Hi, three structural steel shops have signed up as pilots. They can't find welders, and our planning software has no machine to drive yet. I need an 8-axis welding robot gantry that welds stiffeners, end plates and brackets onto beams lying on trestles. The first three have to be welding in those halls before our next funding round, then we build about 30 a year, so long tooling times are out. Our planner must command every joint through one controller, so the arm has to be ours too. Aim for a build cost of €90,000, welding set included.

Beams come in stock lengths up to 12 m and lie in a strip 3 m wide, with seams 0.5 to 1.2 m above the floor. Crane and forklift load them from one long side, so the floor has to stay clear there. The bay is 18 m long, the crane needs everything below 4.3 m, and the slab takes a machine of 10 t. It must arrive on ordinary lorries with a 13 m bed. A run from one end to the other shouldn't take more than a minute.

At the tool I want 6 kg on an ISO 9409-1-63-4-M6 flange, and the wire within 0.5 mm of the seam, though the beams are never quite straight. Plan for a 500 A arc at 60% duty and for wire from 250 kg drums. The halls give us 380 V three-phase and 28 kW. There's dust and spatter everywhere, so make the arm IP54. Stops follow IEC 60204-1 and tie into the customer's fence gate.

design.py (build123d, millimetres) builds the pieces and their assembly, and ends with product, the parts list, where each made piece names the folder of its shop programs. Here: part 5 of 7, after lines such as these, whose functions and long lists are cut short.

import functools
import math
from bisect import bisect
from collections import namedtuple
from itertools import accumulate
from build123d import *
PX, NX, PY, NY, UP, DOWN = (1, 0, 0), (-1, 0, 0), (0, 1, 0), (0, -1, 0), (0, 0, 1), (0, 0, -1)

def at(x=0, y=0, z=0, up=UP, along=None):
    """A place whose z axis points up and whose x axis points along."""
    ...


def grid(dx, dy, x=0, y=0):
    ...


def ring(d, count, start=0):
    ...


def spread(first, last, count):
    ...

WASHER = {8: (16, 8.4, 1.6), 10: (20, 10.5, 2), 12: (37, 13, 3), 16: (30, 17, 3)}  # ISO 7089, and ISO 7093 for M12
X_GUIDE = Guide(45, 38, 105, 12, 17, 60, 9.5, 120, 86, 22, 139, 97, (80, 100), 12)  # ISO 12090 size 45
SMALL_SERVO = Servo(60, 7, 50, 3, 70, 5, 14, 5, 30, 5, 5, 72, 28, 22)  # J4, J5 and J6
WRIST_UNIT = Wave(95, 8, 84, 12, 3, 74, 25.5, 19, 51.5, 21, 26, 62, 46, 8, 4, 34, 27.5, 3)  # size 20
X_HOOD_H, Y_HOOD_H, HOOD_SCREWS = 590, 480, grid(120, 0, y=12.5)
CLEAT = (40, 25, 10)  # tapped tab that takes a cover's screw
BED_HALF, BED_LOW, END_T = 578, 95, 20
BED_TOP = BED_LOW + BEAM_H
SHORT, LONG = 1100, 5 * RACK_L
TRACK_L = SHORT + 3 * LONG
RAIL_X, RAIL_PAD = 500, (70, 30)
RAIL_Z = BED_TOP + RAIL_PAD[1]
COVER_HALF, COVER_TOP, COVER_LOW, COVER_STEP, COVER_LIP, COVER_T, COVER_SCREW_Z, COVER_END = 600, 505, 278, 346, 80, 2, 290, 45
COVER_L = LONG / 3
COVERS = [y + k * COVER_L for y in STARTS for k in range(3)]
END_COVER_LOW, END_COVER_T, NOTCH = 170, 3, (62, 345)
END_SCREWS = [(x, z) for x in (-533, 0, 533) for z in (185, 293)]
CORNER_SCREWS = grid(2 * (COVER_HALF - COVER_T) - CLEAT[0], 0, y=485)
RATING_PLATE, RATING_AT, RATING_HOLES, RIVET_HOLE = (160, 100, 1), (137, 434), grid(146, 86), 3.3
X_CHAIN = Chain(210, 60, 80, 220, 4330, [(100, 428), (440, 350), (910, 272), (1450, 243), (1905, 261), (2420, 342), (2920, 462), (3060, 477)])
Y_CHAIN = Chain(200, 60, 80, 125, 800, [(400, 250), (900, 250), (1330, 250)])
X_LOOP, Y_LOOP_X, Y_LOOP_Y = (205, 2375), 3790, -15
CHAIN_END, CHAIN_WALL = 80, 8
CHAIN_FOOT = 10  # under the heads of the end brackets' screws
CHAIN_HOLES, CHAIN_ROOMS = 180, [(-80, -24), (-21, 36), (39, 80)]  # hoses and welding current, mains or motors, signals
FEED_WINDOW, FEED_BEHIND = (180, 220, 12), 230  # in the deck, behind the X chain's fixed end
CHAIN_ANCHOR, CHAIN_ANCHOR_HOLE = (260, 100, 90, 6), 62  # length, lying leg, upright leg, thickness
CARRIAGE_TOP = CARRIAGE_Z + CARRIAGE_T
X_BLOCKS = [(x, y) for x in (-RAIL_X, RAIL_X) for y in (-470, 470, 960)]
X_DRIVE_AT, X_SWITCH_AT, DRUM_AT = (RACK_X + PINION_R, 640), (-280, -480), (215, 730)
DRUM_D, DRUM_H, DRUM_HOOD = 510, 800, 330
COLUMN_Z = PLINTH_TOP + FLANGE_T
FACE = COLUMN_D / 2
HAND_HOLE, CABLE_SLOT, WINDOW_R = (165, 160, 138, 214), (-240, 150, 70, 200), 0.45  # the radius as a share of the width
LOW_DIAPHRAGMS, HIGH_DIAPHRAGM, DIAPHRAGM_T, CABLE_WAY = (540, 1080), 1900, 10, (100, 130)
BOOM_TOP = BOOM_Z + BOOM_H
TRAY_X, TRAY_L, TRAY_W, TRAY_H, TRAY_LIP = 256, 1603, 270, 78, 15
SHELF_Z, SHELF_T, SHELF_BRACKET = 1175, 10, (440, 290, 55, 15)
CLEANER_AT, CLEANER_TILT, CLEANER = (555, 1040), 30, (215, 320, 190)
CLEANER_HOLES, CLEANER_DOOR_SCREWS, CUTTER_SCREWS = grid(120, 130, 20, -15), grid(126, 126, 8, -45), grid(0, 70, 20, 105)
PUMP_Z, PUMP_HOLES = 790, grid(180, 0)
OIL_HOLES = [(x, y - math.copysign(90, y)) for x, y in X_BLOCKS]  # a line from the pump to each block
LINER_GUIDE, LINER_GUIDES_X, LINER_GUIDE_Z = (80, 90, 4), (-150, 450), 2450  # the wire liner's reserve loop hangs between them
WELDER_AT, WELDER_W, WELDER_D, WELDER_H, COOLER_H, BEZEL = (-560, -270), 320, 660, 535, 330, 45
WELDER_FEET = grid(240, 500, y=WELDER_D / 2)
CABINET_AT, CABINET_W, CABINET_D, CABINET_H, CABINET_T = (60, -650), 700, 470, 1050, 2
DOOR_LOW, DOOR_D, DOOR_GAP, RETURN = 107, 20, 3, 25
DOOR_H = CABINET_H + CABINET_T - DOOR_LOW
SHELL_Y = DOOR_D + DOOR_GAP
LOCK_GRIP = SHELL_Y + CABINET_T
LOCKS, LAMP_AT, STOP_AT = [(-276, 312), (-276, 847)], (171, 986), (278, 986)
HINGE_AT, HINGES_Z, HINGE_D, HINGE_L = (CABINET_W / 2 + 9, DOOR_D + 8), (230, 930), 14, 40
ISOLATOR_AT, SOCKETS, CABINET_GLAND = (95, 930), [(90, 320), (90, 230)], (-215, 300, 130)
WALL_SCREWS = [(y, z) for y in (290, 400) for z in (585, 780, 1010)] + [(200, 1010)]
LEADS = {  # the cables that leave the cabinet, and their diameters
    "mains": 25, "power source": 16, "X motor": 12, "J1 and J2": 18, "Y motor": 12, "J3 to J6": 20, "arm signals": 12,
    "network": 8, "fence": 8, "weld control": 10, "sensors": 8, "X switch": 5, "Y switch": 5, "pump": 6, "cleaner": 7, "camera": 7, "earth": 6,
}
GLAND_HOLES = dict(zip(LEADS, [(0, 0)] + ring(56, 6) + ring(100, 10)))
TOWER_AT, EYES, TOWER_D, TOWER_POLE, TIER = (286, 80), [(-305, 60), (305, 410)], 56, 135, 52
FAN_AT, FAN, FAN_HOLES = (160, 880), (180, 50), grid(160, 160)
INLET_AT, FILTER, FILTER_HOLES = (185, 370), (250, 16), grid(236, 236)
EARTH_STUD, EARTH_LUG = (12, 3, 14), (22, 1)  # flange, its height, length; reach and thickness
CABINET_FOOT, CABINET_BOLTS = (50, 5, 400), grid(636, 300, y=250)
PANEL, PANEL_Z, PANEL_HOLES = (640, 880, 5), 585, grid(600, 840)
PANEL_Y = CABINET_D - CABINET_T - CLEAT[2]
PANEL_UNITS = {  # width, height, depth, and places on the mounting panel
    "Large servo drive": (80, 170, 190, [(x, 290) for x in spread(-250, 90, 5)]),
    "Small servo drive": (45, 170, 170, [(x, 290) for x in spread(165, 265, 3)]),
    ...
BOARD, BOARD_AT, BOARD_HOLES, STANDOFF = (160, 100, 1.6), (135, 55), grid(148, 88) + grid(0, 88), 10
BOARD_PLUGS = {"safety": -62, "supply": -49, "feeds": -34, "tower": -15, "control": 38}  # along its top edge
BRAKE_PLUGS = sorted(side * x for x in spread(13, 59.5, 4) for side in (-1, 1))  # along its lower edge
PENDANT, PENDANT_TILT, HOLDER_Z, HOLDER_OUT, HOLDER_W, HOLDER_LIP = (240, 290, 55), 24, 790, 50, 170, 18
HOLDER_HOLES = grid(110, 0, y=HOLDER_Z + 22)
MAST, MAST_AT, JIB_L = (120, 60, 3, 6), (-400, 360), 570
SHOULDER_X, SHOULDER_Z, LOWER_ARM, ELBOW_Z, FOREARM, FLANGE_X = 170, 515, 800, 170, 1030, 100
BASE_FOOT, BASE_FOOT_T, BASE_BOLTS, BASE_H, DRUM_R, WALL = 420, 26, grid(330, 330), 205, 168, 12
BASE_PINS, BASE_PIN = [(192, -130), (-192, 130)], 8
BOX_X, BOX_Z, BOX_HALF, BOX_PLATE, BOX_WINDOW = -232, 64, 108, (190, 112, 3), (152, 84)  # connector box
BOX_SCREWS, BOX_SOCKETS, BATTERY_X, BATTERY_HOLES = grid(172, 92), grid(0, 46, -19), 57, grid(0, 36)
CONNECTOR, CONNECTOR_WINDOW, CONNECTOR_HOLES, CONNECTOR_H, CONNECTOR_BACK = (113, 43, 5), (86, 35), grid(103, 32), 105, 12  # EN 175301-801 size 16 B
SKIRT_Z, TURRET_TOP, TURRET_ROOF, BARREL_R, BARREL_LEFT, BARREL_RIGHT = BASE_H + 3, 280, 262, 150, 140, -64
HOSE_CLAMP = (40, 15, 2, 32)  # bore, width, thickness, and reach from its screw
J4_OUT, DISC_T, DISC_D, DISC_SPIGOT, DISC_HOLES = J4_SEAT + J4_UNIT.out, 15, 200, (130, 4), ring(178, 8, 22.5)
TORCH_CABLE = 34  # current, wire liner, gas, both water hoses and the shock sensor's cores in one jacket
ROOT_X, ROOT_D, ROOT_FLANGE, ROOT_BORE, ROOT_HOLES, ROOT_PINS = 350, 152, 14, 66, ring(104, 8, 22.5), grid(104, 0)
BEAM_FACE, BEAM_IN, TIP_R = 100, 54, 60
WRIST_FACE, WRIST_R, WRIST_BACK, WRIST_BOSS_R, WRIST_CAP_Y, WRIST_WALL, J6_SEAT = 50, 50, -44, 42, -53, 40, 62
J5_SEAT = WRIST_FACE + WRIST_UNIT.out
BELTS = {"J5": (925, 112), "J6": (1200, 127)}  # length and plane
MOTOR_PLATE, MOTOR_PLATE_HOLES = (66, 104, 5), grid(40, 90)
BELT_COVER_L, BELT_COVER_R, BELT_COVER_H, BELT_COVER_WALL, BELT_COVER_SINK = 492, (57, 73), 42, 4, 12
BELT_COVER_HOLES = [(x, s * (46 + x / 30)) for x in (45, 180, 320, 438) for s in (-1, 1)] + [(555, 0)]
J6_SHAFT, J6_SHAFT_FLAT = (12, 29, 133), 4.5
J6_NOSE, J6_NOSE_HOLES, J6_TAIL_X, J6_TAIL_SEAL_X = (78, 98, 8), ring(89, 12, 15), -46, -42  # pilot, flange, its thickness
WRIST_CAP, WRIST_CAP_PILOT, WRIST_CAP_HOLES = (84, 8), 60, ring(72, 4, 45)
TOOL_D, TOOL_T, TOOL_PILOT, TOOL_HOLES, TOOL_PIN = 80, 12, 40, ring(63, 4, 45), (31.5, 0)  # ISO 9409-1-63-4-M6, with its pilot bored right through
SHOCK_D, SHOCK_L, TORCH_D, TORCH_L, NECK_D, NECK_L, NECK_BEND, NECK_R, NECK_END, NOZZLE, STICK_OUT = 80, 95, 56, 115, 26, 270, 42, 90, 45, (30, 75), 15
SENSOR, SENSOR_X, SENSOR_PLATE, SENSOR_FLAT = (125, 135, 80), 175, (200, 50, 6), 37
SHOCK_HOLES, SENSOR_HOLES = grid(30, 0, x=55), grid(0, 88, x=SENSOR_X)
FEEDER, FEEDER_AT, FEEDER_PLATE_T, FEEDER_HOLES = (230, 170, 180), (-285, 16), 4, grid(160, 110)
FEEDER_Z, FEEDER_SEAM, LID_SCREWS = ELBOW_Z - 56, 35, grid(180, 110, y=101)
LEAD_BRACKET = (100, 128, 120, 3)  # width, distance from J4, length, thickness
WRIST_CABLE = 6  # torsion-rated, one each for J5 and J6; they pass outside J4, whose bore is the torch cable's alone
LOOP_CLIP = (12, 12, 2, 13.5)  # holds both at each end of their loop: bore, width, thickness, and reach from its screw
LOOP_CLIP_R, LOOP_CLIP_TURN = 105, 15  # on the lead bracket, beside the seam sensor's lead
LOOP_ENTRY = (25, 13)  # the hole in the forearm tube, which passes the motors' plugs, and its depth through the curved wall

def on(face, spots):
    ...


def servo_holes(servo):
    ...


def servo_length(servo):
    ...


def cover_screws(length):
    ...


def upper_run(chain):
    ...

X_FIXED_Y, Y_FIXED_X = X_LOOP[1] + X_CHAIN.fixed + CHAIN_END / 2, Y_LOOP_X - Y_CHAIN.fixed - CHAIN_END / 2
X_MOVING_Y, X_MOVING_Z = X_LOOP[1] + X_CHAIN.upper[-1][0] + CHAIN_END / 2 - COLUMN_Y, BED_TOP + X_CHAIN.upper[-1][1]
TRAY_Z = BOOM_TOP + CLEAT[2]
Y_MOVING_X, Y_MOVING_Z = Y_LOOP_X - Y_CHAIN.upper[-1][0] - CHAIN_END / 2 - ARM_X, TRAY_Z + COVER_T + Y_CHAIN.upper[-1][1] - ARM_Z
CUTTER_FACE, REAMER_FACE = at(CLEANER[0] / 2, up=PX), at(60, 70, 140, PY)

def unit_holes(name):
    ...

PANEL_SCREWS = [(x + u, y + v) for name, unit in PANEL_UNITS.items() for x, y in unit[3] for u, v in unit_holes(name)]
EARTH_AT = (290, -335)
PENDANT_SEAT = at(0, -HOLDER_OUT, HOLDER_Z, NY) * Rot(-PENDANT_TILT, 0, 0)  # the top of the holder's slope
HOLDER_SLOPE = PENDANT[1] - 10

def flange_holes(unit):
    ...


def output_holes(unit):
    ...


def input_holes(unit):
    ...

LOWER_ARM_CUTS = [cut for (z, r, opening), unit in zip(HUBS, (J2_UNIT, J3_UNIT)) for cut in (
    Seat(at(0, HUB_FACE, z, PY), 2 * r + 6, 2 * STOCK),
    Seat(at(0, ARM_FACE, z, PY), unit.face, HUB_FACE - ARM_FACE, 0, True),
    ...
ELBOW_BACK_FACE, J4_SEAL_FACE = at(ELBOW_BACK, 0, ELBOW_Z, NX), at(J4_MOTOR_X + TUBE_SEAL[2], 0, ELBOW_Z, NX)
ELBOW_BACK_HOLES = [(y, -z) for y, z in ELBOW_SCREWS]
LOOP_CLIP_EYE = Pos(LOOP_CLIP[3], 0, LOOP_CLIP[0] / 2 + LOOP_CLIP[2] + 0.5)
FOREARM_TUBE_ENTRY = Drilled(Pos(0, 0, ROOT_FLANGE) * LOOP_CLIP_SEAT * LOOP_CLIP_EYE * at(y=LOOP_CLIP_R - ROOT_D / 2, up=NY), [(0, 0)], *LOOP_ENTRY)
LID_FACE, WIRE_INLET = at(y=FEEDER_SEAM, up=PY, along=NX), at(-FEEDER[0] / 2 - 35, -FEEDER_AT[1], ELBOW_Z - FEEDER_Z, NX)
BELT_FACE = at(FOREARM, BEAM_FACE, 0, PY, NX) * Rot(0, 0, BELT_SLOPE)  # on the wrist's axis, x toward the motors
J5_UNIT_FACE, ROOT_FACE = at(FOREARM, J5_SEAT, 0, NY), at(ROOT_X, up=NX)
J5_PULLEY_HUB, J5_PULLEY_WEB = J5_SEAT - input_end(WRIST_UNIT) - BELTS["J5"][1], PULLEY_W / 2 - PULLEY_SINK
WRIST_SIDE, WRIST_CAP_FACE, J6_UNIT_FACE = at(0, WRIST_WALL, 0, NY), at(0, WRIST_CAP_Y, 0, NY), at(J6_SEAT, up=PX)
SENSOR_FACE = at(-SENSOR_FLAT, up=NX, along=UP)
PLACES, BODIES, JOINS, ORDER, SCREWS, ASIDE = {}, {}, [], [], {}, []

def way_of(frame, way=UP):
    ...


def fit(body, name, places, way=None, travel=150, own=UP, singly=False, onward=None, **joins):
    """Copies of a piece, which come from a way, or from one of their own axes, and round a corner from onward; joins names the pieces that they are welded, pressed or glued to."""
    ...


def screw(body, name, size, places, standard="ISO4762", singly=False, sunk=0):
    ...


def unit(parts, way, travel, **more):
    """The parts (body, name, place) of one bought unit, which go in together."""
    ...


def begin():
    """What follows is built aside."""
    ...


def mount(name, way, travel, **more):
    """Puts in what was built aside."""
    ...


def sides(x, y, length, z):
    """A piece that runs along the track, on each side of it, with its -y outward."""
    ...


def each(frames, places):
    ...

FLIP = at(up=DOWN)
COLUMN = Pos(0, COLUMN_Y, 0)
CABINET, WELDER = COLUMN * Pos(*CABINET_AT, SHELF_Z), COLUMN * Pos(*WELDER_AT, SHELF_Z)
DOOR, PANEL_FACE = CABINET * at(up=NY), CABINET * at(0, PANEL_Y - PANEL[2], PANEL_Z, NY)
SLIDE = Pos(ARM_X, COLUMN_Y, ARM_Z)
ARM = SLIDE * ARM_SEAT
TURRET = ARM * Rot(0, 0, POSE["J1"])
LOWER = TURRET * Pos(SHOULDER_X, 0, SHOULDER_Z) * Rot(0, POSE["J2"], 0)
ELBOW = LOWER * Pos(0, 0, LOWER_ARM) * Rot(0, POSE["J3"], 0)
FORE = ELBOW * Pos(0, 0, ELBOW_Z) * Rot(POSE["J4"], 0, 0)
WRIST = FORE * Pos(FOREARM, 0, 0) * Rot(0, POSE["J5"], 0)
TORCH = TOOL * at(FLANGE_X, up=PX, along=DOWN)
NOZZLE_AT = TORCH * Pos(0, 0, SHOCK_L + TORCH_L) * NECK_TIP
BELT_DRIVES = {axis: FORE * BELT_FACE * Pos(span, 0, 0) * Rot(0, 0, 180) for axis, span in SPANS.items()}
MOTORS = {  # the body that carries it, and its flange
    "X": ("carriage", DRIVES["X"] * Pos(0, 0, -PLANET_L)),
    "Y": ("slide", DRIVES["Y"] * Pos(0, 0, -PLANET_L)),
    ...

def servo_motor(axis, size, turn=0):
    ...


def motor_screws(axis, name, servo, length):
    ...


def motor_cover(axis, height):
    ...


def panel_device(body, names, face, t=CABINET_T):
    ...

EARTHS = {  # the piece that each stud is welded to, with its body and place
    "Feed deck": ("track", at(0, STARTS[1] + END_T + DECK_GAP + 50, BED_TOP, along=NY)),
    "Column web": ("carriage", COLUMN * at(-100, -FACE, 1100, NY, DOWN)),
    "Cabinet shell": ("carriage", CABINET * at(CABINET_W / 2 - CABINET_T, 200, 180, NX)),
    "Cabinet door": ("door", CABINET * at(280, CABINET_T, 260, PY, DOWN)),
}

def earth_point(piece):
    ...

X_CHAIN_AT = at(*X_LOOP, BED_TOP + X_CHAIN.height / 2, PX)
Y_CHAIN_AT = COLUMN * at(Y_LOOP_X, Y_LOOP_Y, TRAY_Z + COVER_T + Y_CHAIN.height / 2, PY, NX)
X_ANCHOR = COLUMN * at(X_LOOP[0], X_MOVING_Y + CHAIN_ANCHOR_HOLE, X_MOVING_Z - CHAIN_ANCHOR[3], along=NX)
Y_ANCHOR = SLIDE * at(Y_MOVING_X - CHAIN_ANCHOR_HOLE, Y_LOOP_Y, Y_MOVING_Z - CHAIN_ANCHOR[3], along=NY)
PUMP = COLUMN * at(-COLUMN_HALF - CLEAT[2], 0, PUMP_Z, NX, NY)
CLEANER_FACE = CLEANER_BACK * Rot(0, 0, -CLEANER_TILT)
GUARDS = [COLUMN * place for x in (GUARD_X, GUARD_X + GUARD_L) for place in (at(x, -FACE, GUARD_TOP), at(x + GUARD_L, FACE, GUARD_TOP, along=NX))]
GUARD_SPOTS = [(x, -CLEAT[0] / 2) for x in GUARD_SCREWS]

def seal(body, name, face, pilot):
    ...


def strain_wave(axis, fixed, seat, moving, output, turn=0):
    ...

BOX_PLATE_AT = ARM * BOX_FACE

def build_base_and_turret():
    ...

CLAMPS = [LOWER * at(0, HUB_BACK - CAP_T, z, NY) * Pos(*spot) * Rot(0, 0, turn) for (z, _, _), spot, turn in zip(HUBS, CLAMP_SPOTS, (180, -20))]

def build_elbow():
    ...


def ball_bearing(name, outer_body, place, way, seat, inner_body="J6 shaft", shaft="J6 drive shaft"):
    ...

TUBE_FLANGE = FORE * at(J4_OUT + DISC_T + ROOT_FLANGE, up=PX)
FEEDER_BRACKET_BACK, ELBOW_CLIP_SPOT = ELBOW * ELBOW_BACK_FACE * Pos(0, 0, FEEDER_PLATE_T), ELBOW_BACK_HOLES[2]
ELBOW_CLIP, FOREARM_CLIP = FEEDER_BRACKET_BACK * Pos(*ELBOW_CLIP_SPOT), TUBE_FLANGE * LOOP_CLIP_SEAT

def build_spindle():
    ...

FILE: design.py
def belt_drive(axis):
    body, face, plane = "forearm", BELT_DRIVES[axis], BELTS[axis][1] - BEAM_FACE
    spins, pulley = ("J6 gearhead", "Gearhead pulley") if axis == "J6" else ("J5 rotor", "Motor pulley")
    begin()
    servo_motor(axis, "Small")
    if axis == "J6":
        unit([(body, "J6 gearhead housing", face), (spins, "J6 gearhead output", face), ("J6 rotor", "J6 gearhead input", face)], way_of(face), 50)
        motor_screws(axis, "J6 motor screw, thread lock", SMALL_SERVO, 16)
        fit(body, "Gearhead plate", face)
        screw(body, "Wrist motor screw, thread lock", (5, 12), on(face * Pos(0, 0, MOTOR_PLATE[2]), servo_holes(SMALL_SERVO)))
    else:
        fit(body, "Wrist motor plate", face)
        motor_screws(axis, "Wrist motor screw, thread lock", SMALL_SERVO, 12)
    fit(spins, pulley, face * Pos(0, 0, plane))
    screw(spins, "Pulley screw, thread lock", (4, 12), face * at(-SMALL_SERVO.shaft / 2 - 12, 0, plane, NX), "ISO4026")
    mount(f"{axis} motor", way_of(face), 200)
    screw(body, "Motor plate screw, thread lock", (4, 12), on(face * Pos(0, 0, MOTOR_PLATE[2]), MOTOR_PLATE_HOLES))
    fit(body, f"{axis} belt", FORE * BELT_FACE * Pos(0, 0, plane), travel=40)


def build_forearm():
    body, shaft, j5_seat = "forearm", WRIST * at(up=PY), FORE * J5_UNIT_FACE
    begin()
    fit(body, "Forearm", FORE)
    fit(body, "Arm dowel", on(FORE * ROOT_FACE * Pos(0, 0, -12), ROOT_PINS), press="Forearm")
    fit(body, "Forearm tube", FORE * at(J4_OUT + DISC_T, up=PX), own=DOWN)
    screw(body, "Forearm screw", (8, 30), on(FORE * ROOT_FACE * Pos(0, 0, ROOT_FLANGE), ROOT_HOLES))
    mount("forearm", way_of(FORE, PX), 100)
    fit(body, "Forearm grommet", TUBE_FLANGE * Pos(0, 0, -ROOT_FLANGE) * FOREARM_TUBE_ENTRY.face * Pos(0, 0, -LOOP_ENTRY[1]), travel=25)
    begin()
    fit(body, "Lead bracket", TUBE_FLANGE)
    fit(body, "Loop clip", FOREARM_CLIP, travel=15)
    screw(body, "Cap screw", (5, 12), FOREARM_CLIP * Pos(0, 0, LOOP_CLIP[2]), "ISO7380")
    fit(body, "Loop clip nut", FOREARM_CLIP * at(z=-LEAD_BRACKET[3], up=DOWN), travel=12)
    mount("lead bracket", way_of(TUBE_FLANGE, PY), 150)
    screw(body, "Forearm screw", (8, 30), [TUBE_FLANGE * Pos(*spot, LEAD_BRACKET[3] * (spot in DISC_HOLES[1:3])) for spot in DISC_HOLES], singly=True)
    strain_wave("J5", body, j5_seat, "wrist", WRIST * at(0, J5_SEAT, 0, NY))
    screw(body, "Wrist reducer screw, thread lock", (3, 16), on(j5_seat * Pos(0, 0, WRIST_UNIT.thick), flange_holes(WRIST_UNIT)))
    fit("wrist", "Wrist housing", WRIST, own=NY)
    screw("wrist", "J5 output screw", (4, 12), on(WRIST * WRIST_SIDE * Pos(0, 0, -WRIST_UNIT.out_screw), output_holes(WRIST_UNIT)))  # with thread sealant
    fit("wrist", "Tube seal", WRIST * at(J6_TAIL_SEAL_X, up=PX), press="Wrist housing")
    ball_bearing("Wrist bearing", "wrist", shaft * Pos(0, 0, WRIST_WALL), way_of(shaft, DOWN), "Wrist housing")
    begin()
    fit("J6 shaft", "J6 drive shaft", shaft)
    fit("J6 shaft", "Bevel pinion", shaft, own=DOWN)
    fit("J6 shaft", "Small end washer", shaft * at(z=J6_SHAFT[1] - 1, up=DOWN))
    screw("J6 shaft", "Bevel pinion screw, thread lock", (5, 12), shaft * at(z=J6_SHAFT[1] - 3, up=DOWN), "ISO7380")
    mount("J6 shaft", way_of(shaft, DOWN), 200)
    pulley = FORE * at(FOREARM, BELTS["J5"][1], 0, PY)
    fit("J5 input", "J5 pulley", pulley)
    screw("J5 input", "J5 pulley screw, thread lock", (3, 20), on(pulley * Pos(0, 0, J5_PULLEY_WEB), input_holes(WRIST_UNIT)))
    ball_bearing("Pulley bearing", "J5 input", pulley * Pos(0, 0, J5_PULLEY_WEB - 5), way_of(pulley), "J5 pulley")  # an anvil backs the shaft through the open wrist
    build_spindle()
    seal("wrist", "Wrist cap", WRIST * WRIST_CAP_FACE, WRIST_CAP_PILOT)
    fit("wrist", "Wrist cap", WRIST * WRIST_CAP_FACE)
    screw("wrist", "Wrist cap screw", (4, 12), on(WRIST * WRIST_CAP_FACE * Pos(0, 0, WRIST_CAP[1] - 3), WRIST_CAP_HOLES))
    belt_drive("J5")
    fit("J6 shaft", "J6 pulley", shaft * Pos(0, 0, BELTS["J6"][1]))
    screw("J6 shaft", "Pulley screw, thread lock", (4, 12), shaft * at(-J6_SHAFT_FLAT - 12, 0, BELTS["J6"][1], NX), "ISO4026")
    belt_drive("J6")
    fit(body, "Belt cover", FORE * BELT_FACE)
    screw(body, "Belt cover screw", (4, 40), on(FORE * BELT_FACE * Pos(0, 0, BELT_COVER_H - BELT_COVER_SINK), BELT_COVER_HOLES))


FEEDER_SEAT = ELBOW * Pos(*FEEDER_AT, FEEDER_Z)
SENSOR_SEAT = TORCH * SENSOR_FACE * Pos(0, 0, SENSOR_PLATE[2])


def hang_arm():
    fit("slide", "Arm dowel", on(ARM * Pos(0, 0, -12), BASE_PINS), press="Slide plate")
    begin()
    build_base_and_turret()
    build_elbow()
    build_forearm()
    mount("arm", DOWN, 300)
    screw("slide", "Arm bolt, thread lock", (20, 50), on(ARM * Pos(0, 0, BASE_FOOT_T), BASE_BOLTS), singly=True)
    fit("elbow", "Feeder bracket", ELBOW, own=NX)
    fit("elbow", "Loop clip", ELBOW_CLIP, travel=15)
    screw("elbow", "Feeder bracket screw, thread lock", (5, 16), [FEEDER_BRACKET_BACK * Pos(*spot, LOOP_CLIP[2] * (spot == ELBOW_CLIP_SPOT)) for spot in ELBOW_BACK_HOLES])
    fit("elbow", "Elbow grommet", ELBOW * ELBOW_BACK_FACE, travel=15)
    fit("elbow", "Wire feeder", FEEDER_SEAT, travel=200)
    fit("elbow", "Feeder lid", FEEDER_SEAT, own=PY)
    screw("elbow", "Lid screw", (4, 12), on(FEEDER_SEAT * LID_FACE * Pos(0, 0, 4), LID_SCREWS), "ISO7380")
    fit("elbow", "Feeder window", FEEDER_SEAT, own=PY, glue="Feeder lid")
    fit("elbow", "Liner coupling", FEEDER_SEAT * WIRE_INLET)
    screw("elbow", "Feeder screw, thread lock", (6, 12), on(FEEDER_SEAT * at(z=-FEEDER_PLATE_T, up=DOWN), FEEDER_HOLES))
    fit("tool", "Tool dowel", TORCH * Pos(*TOOL_PIN, -7), press="Tool flange")
    fit("tool", "Shock sensor", TORCH)
    screw("tool", "Shock sensor screw", (6, 20), on(TORCH * Pos(0, 0, 10), TOOL_HOLES))
    neck = TORCH * Pos(0, 0, SHOCK_L + TORCH_L)
    parts = [("Torch body", TORCH * Pos(0, 0, SHOCK_L)), ("Torch nut", neck), ("Torch neck", neck), ("Gas nozzle", NOZZLE_AT), ("Contact tip", NOZZLE_AT)]
    unit([("tool", *part) for part in parts], way_of(TORCH), 30)
    begin()
    unit([("tool", name, SENSOR_SEAT) for name in ("Seam sensor", "Seam sensor window")], UP, 100)
    fit("tool", "Sensor bracket", TORCH * SENSOR_FACE, own=DOWN)
    screw("tool", "Sensor screw, thread lock", (6, 16), on(TORCH * SENSOR_FACE * FLIP, SENSOR_HOLES))
    mount("seam sensor", way_of(SENSOR_SEAT), 60)
    screw("tool", "Sensor screw, thread lock", (6, 16), on(SENSOR_SEAT, SHOCK_HOLES))


CABINET_LEFT = CABINET * at(-CABINET_W / 2, up=PX)
THROUGH_DOOR = way_of(CABINET, (0, -600, 0))
HINGES = [CABINET * Pos(*HINGE_AT, z) for z in HINGES_Z]
PENDANT_AT = CABINET * PENDANT_SEAT * Pos(0, (PENDANT[1] + CABINET_T) / 2 - HOLDER_SLOPE, CABINET_T / 2)


def fill_cabinet():
    body, t, roof = "carriage", CABINET_T, CABINET * Pos(0, 0, CABINET_H + CABINET_T)
    begin()
    fit(body, "Mounting panel", PANEL_FACE * Pos(0, 0, -PANEL[2]))
    for name, (*_, spots) in PANEL_UNITS.items():
        fit(body, name, on(PANEL_FACE, spots), travel=200)
        screw(body, "Unit screw", (5, 12), each(on(PANEL_FACE, spots), on(at(z=3), unit_holes(name))))
    screw(body, "Earth screw", (5, 12), PANEL_FACE * Pos(*EARTH_AT))
    board = PANEL_FACE * Pos(*BOARD_AT)
    fit(body, "Board standoff", on(board, BOARD_HOLES), travel=10)
    fit(body, "Brake board", board * Pos(0, 0, STANDOFF))
    screw(body, "Board screw", (3, 8), on(board * Pos(0, 0, STANDOFF + BOARD[2]), BOARD_HOLES))
    mount("mounting panel", NY, 500)
    screw(body, "Panel screw", (6, 12), on(PANEL_FACE, PANEL_HOLES))
    fan = CABINET * at(CABINET_W / 2, *FAN_AT, PX)
    fit(body, "Cabinet fan", fan * at(z=-t, up=DOWN), travel=28)
    screw(body, "Cap screw", (5, 12), on(fan, FAN_HOLES), "ISO7380")
    inlet = CABINET * at(CABINET_W / 2, *INLET_AT, PX)
    fit(body, "Inlet filter", inlet * at(z=-t, up=DOWN), travel=28)
    screw(body, "Cap screw", (5, 12), on(inlet, FILTER_HOLES), "ISO7380")
    panel_device(body, ["Isolator body", "Isolator knob"], CABINET_LEFT * Pos(*ISOLATOR_AT) * FLIP)
    for face in on(CABINET_LEFT, SOCKETS):
        panel_device(body, ["Cabinet connector"], face * FLIP)
    tower = roof * Pos(*TOWER_AT)
    tiers = [(body, f"Tower light {colour}", tower * Pos(0, 0, TOWER_POLE + 65 + k * TIER)) for k, colour in enumerate(("green", "amber", "red", "cap"))]
    unit([(body, "Tower light base", tower)] + tiers, UP, 30)
    fit(body, "Panel nut", tower * at(z=-t, up=DOWN), travel=40, onward=THROUGH_DOOR)
    fit(body, "Eye bolt", on(roof, EYES), travel=25)
    fit(body, "Eye bolt washer", each(on(roof, EYES), [at(z=-t, up=DOWN)]), travel=60, singly=True)
    fit(body, "Eye bolt nut", each(on(roof, EYES), [at(z=-t - WASHER[12][2], up=DOWN)]), travel=20)


def hang_door():
    begin()
    fit("door", "Cabinet door", CABINET)
    fit("door", "Hinge barrel", HINGES, PX, weld="Cabinet door")
    earth_point("Cabinet door")
    panel_device("door", ["Pilot lamp"], DOOR * Pos(*LAMP_AT))
    panel_device("door", ["Stop button body", "Stop button head"], DOOR * Pos(*STOP_AT))
    for lock, face in zip(("lower lock", "upper lock"), on(DOOR, LOCKS)):
        panel_device("door", ["Lock barrel"], face)
        fit(lock, "Lock plug", face, travel=35)
        fit(lock, "Lock cam", face, own=DOWN, travel=20)
        screw(lock, "Cap screw", (5, 12), face * at(z=-LOCK_GRIP - 3, up=DOWN), "ISO7380")
    fit("door", "Pendant holder", CABINET, NY)
    screw("door", "Cover screw", (6, 10), on(DOOR * Pos(0, 0, CABINET_T), HOLDER_HOLES), "ISO7380")
    fit("door", "Holder nut", each(on(DOOR, HOLDER_HOLES), [at(z=-CABINET_T, up=DOWN)]), travel=12)
    mount("door", UP, 30, path=[[0, 0, 25], [14, 0, 0], [0, -150, 0]])


def build_cabinet():
    body, wall = "carriage", CABINET_W / 2 - CABINET_T
    middle = (CABINET_BOLTS[0][1] + CABINET_BOLTS[-1][1]) / 2
    begin()
    fit(body, "Cabinet shell", CABINET)
    fit(body, "Cabinet floor", CABINET * Pos(0, 0, DOOR_LOW + 3), DOWN, weld="Cabinet shell")
    fit(body, "Cleat", on(PANEL_FACE * Pos(0, 0, -PANEL[2] - CLEAT[2]), PANEL_HOLES), weld="Cabinet shell")
    lip = (RETURN - CABINET_T) / 2
    fit(body, "Cabinet lip", [CABINET * at(0, SHELL_Y + CABINET_T, z, NY) for z in (DOOR_LOW + lip, CABINET_H - lip)], weld="Cabinet shell, Cabinet floor, Cabinet roof")
    fit(body, "Cabinet roof", CABINET * Pos(0, 0, CABINET_H), weld="Cabinet shell")
    fit(body, "Cabinet foot", each([CABINET], sides(wall, middle - CABINET_FOOT[2] / 2, CABINET_FOOT[2], 0)), DOWN, weld="Cabinet shell")
    fit(body, "Hinge pin", HINGES, PX, weld="Cabinet shell")
    fit(body, "Cabinet grommet", CABINET * Pos(*CABINET_GLAND[:2], DOOR_LOW + 3), travel=15, press="Cabinet floor")
    earth_point("Cabinet shell")
    screw(body, "Cover screw", (6, 10), each(on(CABINET_LEFT, WALL_SCREWS), [FLIP]), "ISO7380")
    fit(body, "Holder nut", on(CABINET_LEFT * Pos(0, 0, CABINET_T), WALL_SCREWS), travel=60, onward=THROUGH_DOOR)  # the wiring's tie mounts under them aren't drawn
    fill_cabinet()
    fit(body, "Door gasket", CABINET * at(0, SHELL_Y, DOOR_LOW + DOOR_H / 2, NY), glue="Cabinet shell, Cabinet lip")
    hang_door()
    mount("cabinet", NY, 600)
    fit(body, "Cabinet washer", on(CABINET * Pos(0, 0, CABINET_FOOT[1]), CABINET_BOLTS), travel=15)
    screw(body, "Cabinet screw, thread lock", (8, 20), on(CABINET * Pos(0, 0, CABINET_FOOT[1] + WASHER[8][2]), CABINET_BOLTS))
    unit([("door", f"Pendant {part}", PENDANT_AT) for part in ("case", "keypad", "screen", "stop")], way_of(PENDANT_AT), 80, path=[way_of(PENDANT_AT, move) for move in ((0, 25, 0), (0, 0, 80))])
    JOINS.append(("Pendant case-1", "door", ["Pendant holder"], "rests"))


def equip_column():
    body, source, drum = "carriage", WELDER * Pos(0, 0, COOLER_H - 5), COLUMN * Pos(*DRUM_AT, CARRIAGE_TOP)
    unit([(body, name, PUMP) for name in ("Oil pump", "Oil tank")], NX, 200)
    screw(body, "Pump screw", (6, 12), on(PUMP * Pos(0, 0, 4), PUMP_HOLES))
    fit(body, "Torch cleaner", CLEANER_FACE, PX, 400)
    fit(body, "Cleaner door", CLEANER_FACE)
    screw(body, "Lid screw", (4, 12), on(CLEANER_FACE * Pos(0, 0, CLEANER[2] - 2), CLEANER_DOOR_SCREWS), "ISO7380")
    fit(body, "Cleaner reamer", CLEANER_FACE * REAMER_FACE, travel=30)
    fit(body, "Wire cutter", CLEANER_FACE, own=PX)
    screw(body, "Cutter screw", (6, 16), on(CLEANER_FACE * CUTTER_FACE * Pos(0, 0, 6), CUTTER_SCREWS))
    screw(body, "Bracket screw", (8, 20), each(on(CLEANER_FACE, CLEANER_HOLES), [at(z=-SHELF_T, up=DOWN)]))
    unit([(body, f"Cooler {part}", WELDER) for part in ("case", "front", "grille")], UP, 100)
    screw(body, "Bracket screw", (8, 20), each(on(WELDER, WELDER_FEET), [at(z=-SHELF_T, up=DOWN)]))
    unit([(body, f"Power source {part}", source) for part in ("case", "front", "grille", "panel")], UP, 100)
    JOINS.append(("Power source case-1", body, ["Cooler case"], "rests"))
    fit(body, "Wire drum", drum, rests="Carriage plate")
    fit(body, "Drum hood", drum * Pos(0, 0, DRUM_H), rests="Wire drum")
    build_cabinet()


def close_up():
    unit([("track", "X chain fixed run", X_CHAIN_AT), ("carriage", "X chain moving run", X_CHAIN_AT)], UP, 20, in_place="threaded")
    screw("track", "Chain screw", (8, 25), on(at(X_LOOP[0], X_FIXED_Y, BED_TOP + CHAIN_FOOT), grid(CHAIN_HOLES, 0)))
    unit([("carriage", "Y chain fixed run", Y_CHAIN_AT), ("slide", "Y chain moving run", Y_CHAIN_AT)], PX, 2400)
    screw("carriage", "Y chain screw", (8, 20), on(COLUMN * at(Y_FIXED_X, Y_LOOP_Y, TRAY_Z + COVER_T + CHAIN_FOOT), grid(0, CHAIN_HOLES)))
    for body, anchor in (("carriage", X_ANCHOR), ("slide", Y_ANCHOR)):
        screw(body, "Chain bolt", (8, 30), on(anchor * Pos(0, CHAIN_ANCHOR_HOLE, CHAIN_ANCHOR[3] + CHAIN_FOOT), grid(CHAIN_HOLES, 0)), sunk=X_CHAIN.height)
        fit(body, "Chain nut", on(anchor * at(y=CHAIN_ANCHOR_HOLE, up=DOWN), grid(CHAIN_HOLES, 0)), travel=20)
    motor_cover("X", X_HOOD_H)
    motor_cover("Y", Y_HOOD_H)
    fit("carriage", "Rail guard", GUARDS, own=NY, travel=60, singly=True)
    screw("carriage", "Cover screw", (6, 10), each(GUARDS, on(at(z=COVER_T), GUARD_SPOTS)), "ISO7380")
    ends = {0: at(y=CLEAT[2], up=NY), COVERS[-1]: at(y=TRACK_L, up=NY)}
    for name, length, y in [("Short side cover", SHORT, 0)] + [("Side cover", COVER_L, y) for y in COVERS]:
        for cover, corner in zip(sides(BED_HALF, y, length, 0), CORNER_SCREWS):
            if y in ends:
                rated = y == 0 and corner[0] < 0
                piece, face = "Rating side cover" if rated else name, at(-COVER_HALF, *RATING_AT, NX)
                begin()
                fit("track", piece, cover)
                fit("track", "Cleat", ends[y] * Pos(*corner), way_of(cover, PY), weld=piece)
                if rated:
                    fit("track", "Rating plate", face)
                    fit("track", "Rating plate rivet", on(face * Pos(0, 0, RATING_PLATE[2]), RATING_HOLES), travel=10)
                mount(f"end cover at {corner[0]:.0f}, {y:.0f}", way_of(cover, NY), 150)
            else:
                fit("track", name, cover, own=NY)
            screw("track", "Cover screw", (6, 10), on(cover * at(y=-COVER_T, up=NY), [(x, COVER_SCREW_Z) for x in cover_screws(length)]), "ISO7380")
    for y, way in ((0, NY), (TRACK_L + END_COVER_T, PY)):
        fit("track", "End cover", at(y=y, up=NY), way)
        outside = y - END_COVER_T * (way == NY)
        screw("track", "Cover screw", (6, 10), [at(x, outside, z, way) for x, z in END_SCREWS + CORNER_SCREWS], "ISO7380")


def joins(copies):
    """The pairs of copies that each join is between: those of the named pieces that meet on a face."""
    box = functools.cache(lambda copy: copies[copy].bounding_box(optimal=False))
    pairs = {}
    for copy, body, names, kind in JOINS:
        for other in (c for c in BODIES[body] if c != copy and c.rpartition("-")[0] in names):
            laps = sorted(min(a1, b1) - max(a0, b0) for a0, a1, b0, b1 in zip(box(copy).min, box(copy).max, box(other).min, box(other).max))
            if laps[0] > -0.4 and laps[1] > 1:
                pairs.setdefault(frozenset((copy, other)), [copy, other, kind])
    return list(pairs.values())


# ---------------------------------------------------------------- cables and hoses

SHEATH, RED_SHEATH, BLUE_SHEATH, EARTH_SHEATH = "black rubber", "#d8141c plastic", "#1450c8 plastic", "#8cc020 plastic"
LINER_LOOP = (2780, LINER_GUIDE_Z, 1400)  # it pays out 1500 as the slide runs to the tip
WELD_CABLE = 20  # both welding leads: EN 50525-2-81 H01N2-D, 120 mm2
POWER_LEADS = ["power source", "X motor", "Y motor", "J1 and J2", "J3 to J6", "earth"]
X_LANES = {"gas": -72, "return": -54, "air": -34, "mains": 7, "network": 46, "fence": 57}  # across each chain
Y_LANES = {"water back": -74, "gas": -63, "water": -52, "current": -35, "J1 and J2": -11, "J3 to J6": 10, "Y motor": 28, "feeder": 44, "Y switch": 52, "arm signals": 62, "sensors": 74}
DUCT_LANES = {**Y_LANES, "camera": 84}
DRESS_PACK = [(1, 14), (9, 0), (-11, 9), (-14, -3), (3, -15), (-7, -13)]  # gas, current, water, water back, sensors and feeder in the hose clamps
TORCH_ARCH, TORCH_LEAD_IN = [(550, 2, -5), (690, 0, -80), (720, -285, -60), (855, -160, 200)], 125  # it also bows sideways, by the slack that J5 takes up at 130 degrees
J4_LOOP = [(-50, -150, 250), (190, -110, 360), (340, -50, 385)]  # service loop for half a turn of J4 each way
WRIST_TURN_BACK, WRIST_CLIP_LEAD = [(-105, 35, 285), (-105, 35, 212)], (42, 90)  # the J5 and J6 cables turn up into the elbow's clip; their straights under it and over both clips
WRIST_LOOP = [(40, 0, 345), (45, -160, 345), (120, -250, 335), (250, -250, 325)]  # and their own service loop for half a turn of J4 each way
WRIST_LANE_R = (TORCH_CABLE + ROOT_BORE) / 4  # through the forearm's root, midway between the torch cable and the wall
SENSOR_SAG = [(110, 0, LEAD_BRACKET[1] + 8), (135, 90, 250), (345, 0, 325), (595, 0, 235), (765, 0, 110), (915, 0, 80)]
J6_LOOP = [(-120, 70, 150), (-290, -190, 185), (-30, -90, 85), (90, 50, 85)]  # service loop for J5, and for a turn of J6 each way


def via(body, frame, *spots):
    return [(body, (frame * Pos(*spot)).position) for spot in spots]


def cable(d, *runs, finish=SHEATH, bend=5):
    """A cable along corners, each rounded to as many diameters as bend says, or as the straights allow."""
    bodies, corners = zip(*(corner for run in runs for corner in run))
    spans = [b - a for a, b in zip(corners, corners[1:])]
    ways = [span.normalized() for span in spans]
    legs = [0, *(bend * d * math.tan(math.radians(a.get_angle(b)) / 2) for a, b in zip(ways, ways[1:])), 0]
    share = [min(1, span.length / (a + b + 1e-9)) for span, a, b in zip(spans, legs, legs[1:])]
    stops = [(bodies[0], corners[0], ways[0])]
    for k in range(1, len(spans)):
        leg = legs[k] * min(share[k - 1], share[k])
        stops += [(bodies[k], corners[k] - ways[k - 1] * leg, ways[k - 1]), (bodies[k], corners[k] + ways[k] * leg, ways[k])]
    stops.append((bodies[-1], corners[-1], ways[-1]))
    apart = [stop for stop, last in zip(stops, [None] + stops) if not last or (stop[1] - last[1]).length > 0.5]
    return {"d": d, "finish": finish, "through": [[body, [round(v, 2) for v in spot], [round(v, 4) for v in way]] for body, spot, way in apart]}


def to_motor(axis, servo, *corners):
    """Into a motor's socket, by corners that are given out from it, beside it and toward the shaft."""
    body, flange = MOTORS[axis]
    socket = flange * at(-servo.frame / 2, 0, servo.encoder / 2 - servo_length(servo), along=NX)
    return via(body, socket, *corners, (0, 0, 0))


def in_chain(chain, frame, fixed, moving, lane):
    r, (x, y) = chain.radius, chain.upper[-1]
    upper = [(*tuple(upper_run(chain) @ u)[:2], lane) for u in spread(0, 1, 4 * len(chain.upper))[1:]]
    loop = [(-v, r - u, lane) for u, v in ring(2 * r / math.cos(math.pi / 16), 16, 11.25)[:8]]
    return via(fixed, frame, (chain.fixed + CHAIN_END, 0, lane)) + via(moving, frame, *loop, *upper, (x + CHAIN_END, y, lane))


def from_floor(lead):
    """From the works' supply under the bed, through the X chain, to the foot of the column."""
    lane = X_LANES[lead]
    x, y, z = X_LOOP[0] + lane, X_FIXED_Y + FEED_BEHIND + 70, BED_TOP + X_CHAIN.height / 2
    return (via("track", Location(), (x, y, 0), (x, y, z - 90), (x, y - 90, z)) + in_chain(X_CHAIN, X_CHAIN_AT, "track", "carriage", lane)
            + via("carriage", COLUMN, (x, -500 + lane / 2, X_MOVING_Z + X_CHAIN.height / 2)))


def from_isolator(side):
    y, z = ISOLATOR_AT
    return via("carriage", CABINET, (60 - CABINET_W / 2, y + 8 * side, z), (150 - CABINET_W / 2, y + 25 * side, z))


def from_cabinet(lead, z):
    """From its terminals, down through its own hole in the grommet, to a height."""
    x, y = (middle + offset for middle, offset in zip(CABINET_GLAND, GLAND_HOLES[lead]))
    below = via("carriage", CABINET, (x, y, DOOR_LOW + 12), (x, y, -40), (x, y, z - SHELF_Z))
    if lead == "mains":
        return from_isolator(1) + via("carriage", CABINET, (x, 220, 420), (x, y, 200)) + below
    _, _, depth, ((u, v),) = PANEL_UNITS["Power terminal strip" if lead in POWER_LEADS else "Terminal strip"]
    way = 24 * POWER_LEADS.index(lead) - 110 if lead in POWER_LEADS else 16 * list(LEADS).index(lead) - 190
    return via("carriage", PANEL_FACE, (u + way, v, depth), (u + way, v, PANEL_Y - PANEL[2] - y)) + via("carriage", CABINET, (x, y, PANEL_Z + v - 60)) + below


def slot_z(lane):
    return COLUMN_Z + CABLE_SLOT[1] + lane


def up_column(lead):
    """In at the column's slot, and up its duct in three rows."""
    lane, row = DUCT_LANES[lead], 20 * ((list(DUCT_LANES).index(lead) + 1) % 3 - 1)
    x, y, z = CABLE_WAY[0] + row, 0.55 * lane, slot_z(lane)
    return via("carriage", COLUMN, (CABLE_SLOT[0], y - 330, z), (CABLE_SLOT[0], -FACE, z), (CABLE_SLOT[0], y, z), (x, y, z), (x, y, BOOM_TOP - 15), (x, y, BOOM_TOP + 90), (TRAY_X + 100, Y_LOOP_Y + lane, BOOM_TOP + 42))

def to_slide(lead):
    """Up the column, along the tray, through the Y chain and down behind the mast."""
    lane = Y_LANES[lead]
    x, z = MAST_AT[0] - 190 + lane, Y_MOVING_Z + Y_CHAIN.height / 2
    return (up_column(lead) + in_chain(Y_CHAIN, Y_CHAIN_AT, "carriage", "slide", lane)
            + via("slide", SLIDE, (x, Y_LOOP_Y + lane, z), (x, 450, z), (x + 340, 450, 60), (x + 340, 450, -BOX_Z)))


def to_feeder(k):
    """The dress pack: a loop to the shoulder, along the lower arm, and a loop round the elbow."""
    (u, v), (bore, _, t, reach) = DRESS_PACK[k], HOSE_CLAMP
    clamped = lambda n, way: via("lower arm", CLAMPS[n], *((reach + way * u, way * y, bore / 2 + t + 0.5 - v) for y in (-45, 0, 45)))
    return (via("slide", SLIDE, (u - 325, 335 + v, -330), (u - 320, 320 + v, -770), (u - 50, 270 + v, -850 + u), (u + 105, 220 + v, -700))
            + via("turret", TURRET, (u - 130, v - 230, 430), (u + 120, v - 225, 290)) + via("lower arm", LOWER, (u + 60, v - 205, -20))
            + clamped(0, -1) + via("lower arm", LOWER, (u + 15, v - 205, LOWER_ARM - 205)) + clamped(1, 1)
            + via("elbow", ELBOW, (u + 150, v - 240, 60), (u + 190, v - 170, 320), (u + 40, v - 40, 290 + u), (-250, v - 40, 560 + u), (u - 530, v - 40, 450), (u - 490, v - 10, 240 + u),
                  (FEEDER_AT[0] - FEEDER[0] / 2, v - 10, 240 + u)))


def through_base(side, x, y):
    """From the connectors of the arm's base up the J1 tube."""
    start = BOX_SOCKETS[0][0] + side
    return (via("slide", BOX_PLATE_AT, (start, BOX_SOCKETS[0][1], BOX_PLATE[2] - CONNECTOR_BACK)) + via("slide", ARM, (-165, start, BOX_Z + 12), (-95, y, 28 - x), (x, y, 28 - x))
            + via("turret", TURRET, (x, y, TURRET_TOP + 70)))


def to_elbow(k):
    """The harness: through the base, in at the shoulder's cap, up the lower arm, and over the elbow."""
    u, v = ring(13, 4, 45)[k]
    return (through_base(10 * k - 34, u + 8, v - 8) + via("turret", TURRET, (u + 8, -260 + v, 350), (u + 250, v - 290, 330), (u + 350, v - 300, SHOULDER_Z))
            + via("lower arm", LOWER, (u, -290, v), (u, -135, v), (u, -135 + v, LOWER_ARM + v), (u, -290, LOWER_ARM + v))
            + via("elbow", ELBOW, (u + 110, -270, 290 + v), (u + 110, -20 + u, 285 + v)))


def to_wrist(k, side):
    """Up through the elbow's clip, in a free loop over J4, down through the lead bracket's clip, and into the forearm."""
    u, (under, over), lane = side * WRIST_CABLE / 2, WRIST_CLIP_LEAD, LOOP_CLIP_R - WRIST_LANE_R
    return (to_elbow(k) + via("elbow", ELBOW * Pos(0, 1.5 * u, 0), *WRIST_TURN_BACK) + via("elbow", ELBOW_CLIP * LOOP_CLIP_EYE, (u, under, 0), (u, -over - u, 0))
            + via("elbow", ELBOW * Pos(0, u, u), *WRIST_LOOP) + via("forearm", FOREARM_CLIP * LOOP_CLIP_EYE, (-u, -over, 0), (-u, lane, 0), (-u, lane, 100)))


def from_earth(piece):
    z = EARTH_STUD[1] + 3.5
    return via(*EARTHS[piece], (EARTH_LUG[0], 0, z), (80, 0, z))


def oil_line(k):
    """From an outlet of the pump, round the plinth and down through the carriage, to a rail block."""
    (x, y), (_, end), z = OIL_HOLES[k], X_BLOCKS[k], CARRIAGE_TOP + 3 + 5 * k
    out, side, nipple = 35 + 12 * k, math.copysign(RAIL_X + 30, x), RAIL_Z + 46
    drop = PUMP.position.X - out
    return cable(4, via("carriage", PUMP, (-75, 40, out)), via("carriage", COLUMN, (drop, 352, PUMP_Z + 40), (drop, 352, z), (side, 352, z), (side, y, z + 15), (x, y, z + 15), (x, y, nipple),
                 (x, end - math.copysign(X_GUIDE.length / 2, end), nipple)))


def panel_wire(d, level, *ends):
    """Between two units of the mounting panel (name, copy, 1 for its top or -1 for its foot, offset), in the lanes between their rows."""
    runs = []
    for name, k, side, u in ends:
        (x, y), h = (BOARD_AT, BOARD[1]) if name == "Brake board" else (PANEL_UNITS[name][3][k], PANEL_UNITS[name][1])
        z = STANDOFF + BOARD[2] if name == "Brake board" else 22
        lane = min((162, -60, -272), key=lambda lane: abs(lane - y - side * h / 2))
        runs.append([(x + u, y + side * h / 2, z), (x + u, lane + 3 * (level % 5 - 2), z)])
    (_, a), (_, b) = runs
    round_side = [(-342 + 1.5 * (level % 5), y, 22) for y in (a[1], b[1])] if a[1] != b[1] else []
    return cable(d, via("carriage", PANEL_FACE, *runs[0], *round_side, *runs[1][::-1]), bend=3)


def cabinet_wiring():
    strip, power, relay, supply = "Terminal strip", "Power terminal strip", "Safety relay", "Power supply"
    large, small = ([(name, k) for k in range(len(PANEL_UNITS[name][3]))] for name in ("Large servo drive", "Small servo drive"))
    drives = large + small
    looped = lambda d, units, u: [(d, (*a, -1, u), (*b, -1, u)) for a, b in zip(units, units[1:])]
    wires = [
        (12, ("Circuit breaker", 0, -1, 0), ("Contactor", 0, -1, 0)), (12, ("Contactor", 0, 1, -10), ("Contactor", 1, 1, 10)),
        *((12, ("Contactor", 1, -1, -12), (*drive, -1, -17)) for drive in large),
        (12, ("Contactor", 1, -1, 2), ("Control breaker", 1, -1, 0)), *((8, ("Control breaker", 1, 1, 0), (*drive, -1, -17)) for drive in small),
        (12, ("Circuit breaker", 1, -1, 0), ("Contactor", 2, -1, -14)), (12, ("Contactor", 2, 1, 0), (power, 0, 1, 130)),  # to the power source
        (12, ("Circuit breaker", 1, 1, 25), ("Control breaker", 0, 1, -18)), (8, ("Control breaker", 0, -1, 0), (supply, 0, -1, 0)),
        *looped(10, large, 32),  # DC link
        *((10 if drive in large else 7, (*drive, -1, 3), (power, 0, 1, 28 * k - 95)) for k, drive in enumerate(drives)),  # motors
        (4, (supply, 0, 1, -20), ("Motion controller", 0, 1, 90)), (5, (supply, 0, 1, 20), ("Brake board", 0, 1, BOARD_PLUGS["supply"])),  # 24 V
        (4, (supply, 0, -1, 20), (relay, 0, 1, 12)), (7, (supply, 0, -1, -20), (strip, 0, 1, 80)), (5, (supply, 0, 1, 0), (*drives[0], -1, 11)),
        (5, (relay, 0, 1, 24), (*drives[-1], -1, 11)), *looped(6, drives, 11),  # safe torque off, with the drives' logic supply
        *((4, (relay, 0, -1, 10 * k - 24), ("Contactor", k, -1, 18)) for k in range(3)),
        (8, (relay, 0, -1, 12), (strip, 0, 1, 10)),  # stop, enabling and key switches, gate and reset
        (5, (relay, 0, -1, 24), (strip, 0, 1, 35)),  # weld enable and the cleaner's 24 V
        (4, (relay, 0, 1, -24), ("Motion controller", 0, -1, 60)), (4, (relay, 0, 1, -12), ("Brake board", 0, 1, BOARD_PLUGS["safety"])),
        (6, ("Motion controller", 0, 1, 60), ("Brake board", 0, 1, BOARD_PLUGS["control"])), (6, ("Motion controller", 0, -1, 0), (strip, 0, 1, 55)),
        (6, ("Motion controller", 0, 1, 0), (*drives[0], -1, -8)), *looped(5, drives, -8),  # EtherCAT
        *((4, ("Brake board", 0, -1, x), (*drive, -1, 18)) for x, drive in zip(BRAKE_PLUGS, drives)),
        *((6, (*drive, -1, 18), (strip, 0, 1, 14 * k - 100)) for k, drive in enumerate(drives)),  # brakes and encoders
        (3, ("Travel encoder battery", 0, 1, 0), (strip, 0, 1, 100)),
    ]
    hinge_side = lambda x, d: via("door", CABINET, (x, d, STOP_AT[1]), (x, 90, STOP_AT[1]), (x, 90, 700), (290, 60, 560)) + via("carriage", CABINET, (310, 200, 400))
    board, wall = PANEL_FACE * Pos(*BOARD_AT, STANDOFF + BOARD[2]), CABINET_W / 2
    to_board = lambda plug, u=0: via("carriage", board * Pos(BOARD_PLUGS[plug] + u, BOARD[1] / 2), (0, 35, 110), (0, 35, 0), (0, 0, 0))
    to_front = lambda name, u, k=0: via("carriage", PANEL_FACE * Pos(*PANEL_UNITS[name][3][k]), (u, 0, 250), (u, 0, PANEL_UNITS[name][2]))
    return [panel_wire(d, level, *ends) for level, (d, *ends) in enumerate(wires)] + [
        cable(18, from_isolator(-1), to_front("Mains filter", -25)),
        cable(8, to_front(large[-1][0], 0, -1)[::-1], to_front("Braking resistor", 0)),
        *(cable(12, to_front("Mains filter", 20 - 20 * k)[::-1], to_front("Circuit breaker", 10, k)) for k in range(2)),
        *(cable(6, via("carriage", CABINET, (20 - wall, y, z), (70 - wall, y, z)), to_front(strip, 70 + 15 * k)) for k, (y, z) in enumerate(SOCKETS)),
        cable(6, hinge_side(STOP_AT[0], 50), to_front("Safety relay", 0)),
        cable(4, hinge_side(LAMP_AT[0], 45), to_board("feeds", 4)),
        cable(6, via("carriage", CABINET, (*TOWER_AT, CABINET_H - 14), (*TOWER_AT, CABINET_H - 42), (250, 240, CABINET_H - 42), (250, 240, 720)), to_board("tower")),
        cable(4, via("carriage", CABINET, (wall - 20, FAN_AT[0], FAN_AT[1] - FAN[0] / 2), (wall - 20, FAN_AT[0], 720)), to_board("feeds", -4)),
        cable(5, via("carriage", PANEL_FACE, (*EARTH_AT, 5), (*EARTH_AT, 200)), to_front(power, 110), finish=EARTH_SHEATH),
        cable(5, from_earth("Cabinet shell"), via("carriage", CABINET, (240, 260, 180)), to_front(power, 140), finish=EARTH_SHEATH),
        cable(5, from_earth("Cabinet door"), via("door", CABINET, (280, 90, 150)), to_front(power, 125), finish=EARTH_SHEATH),
    ]
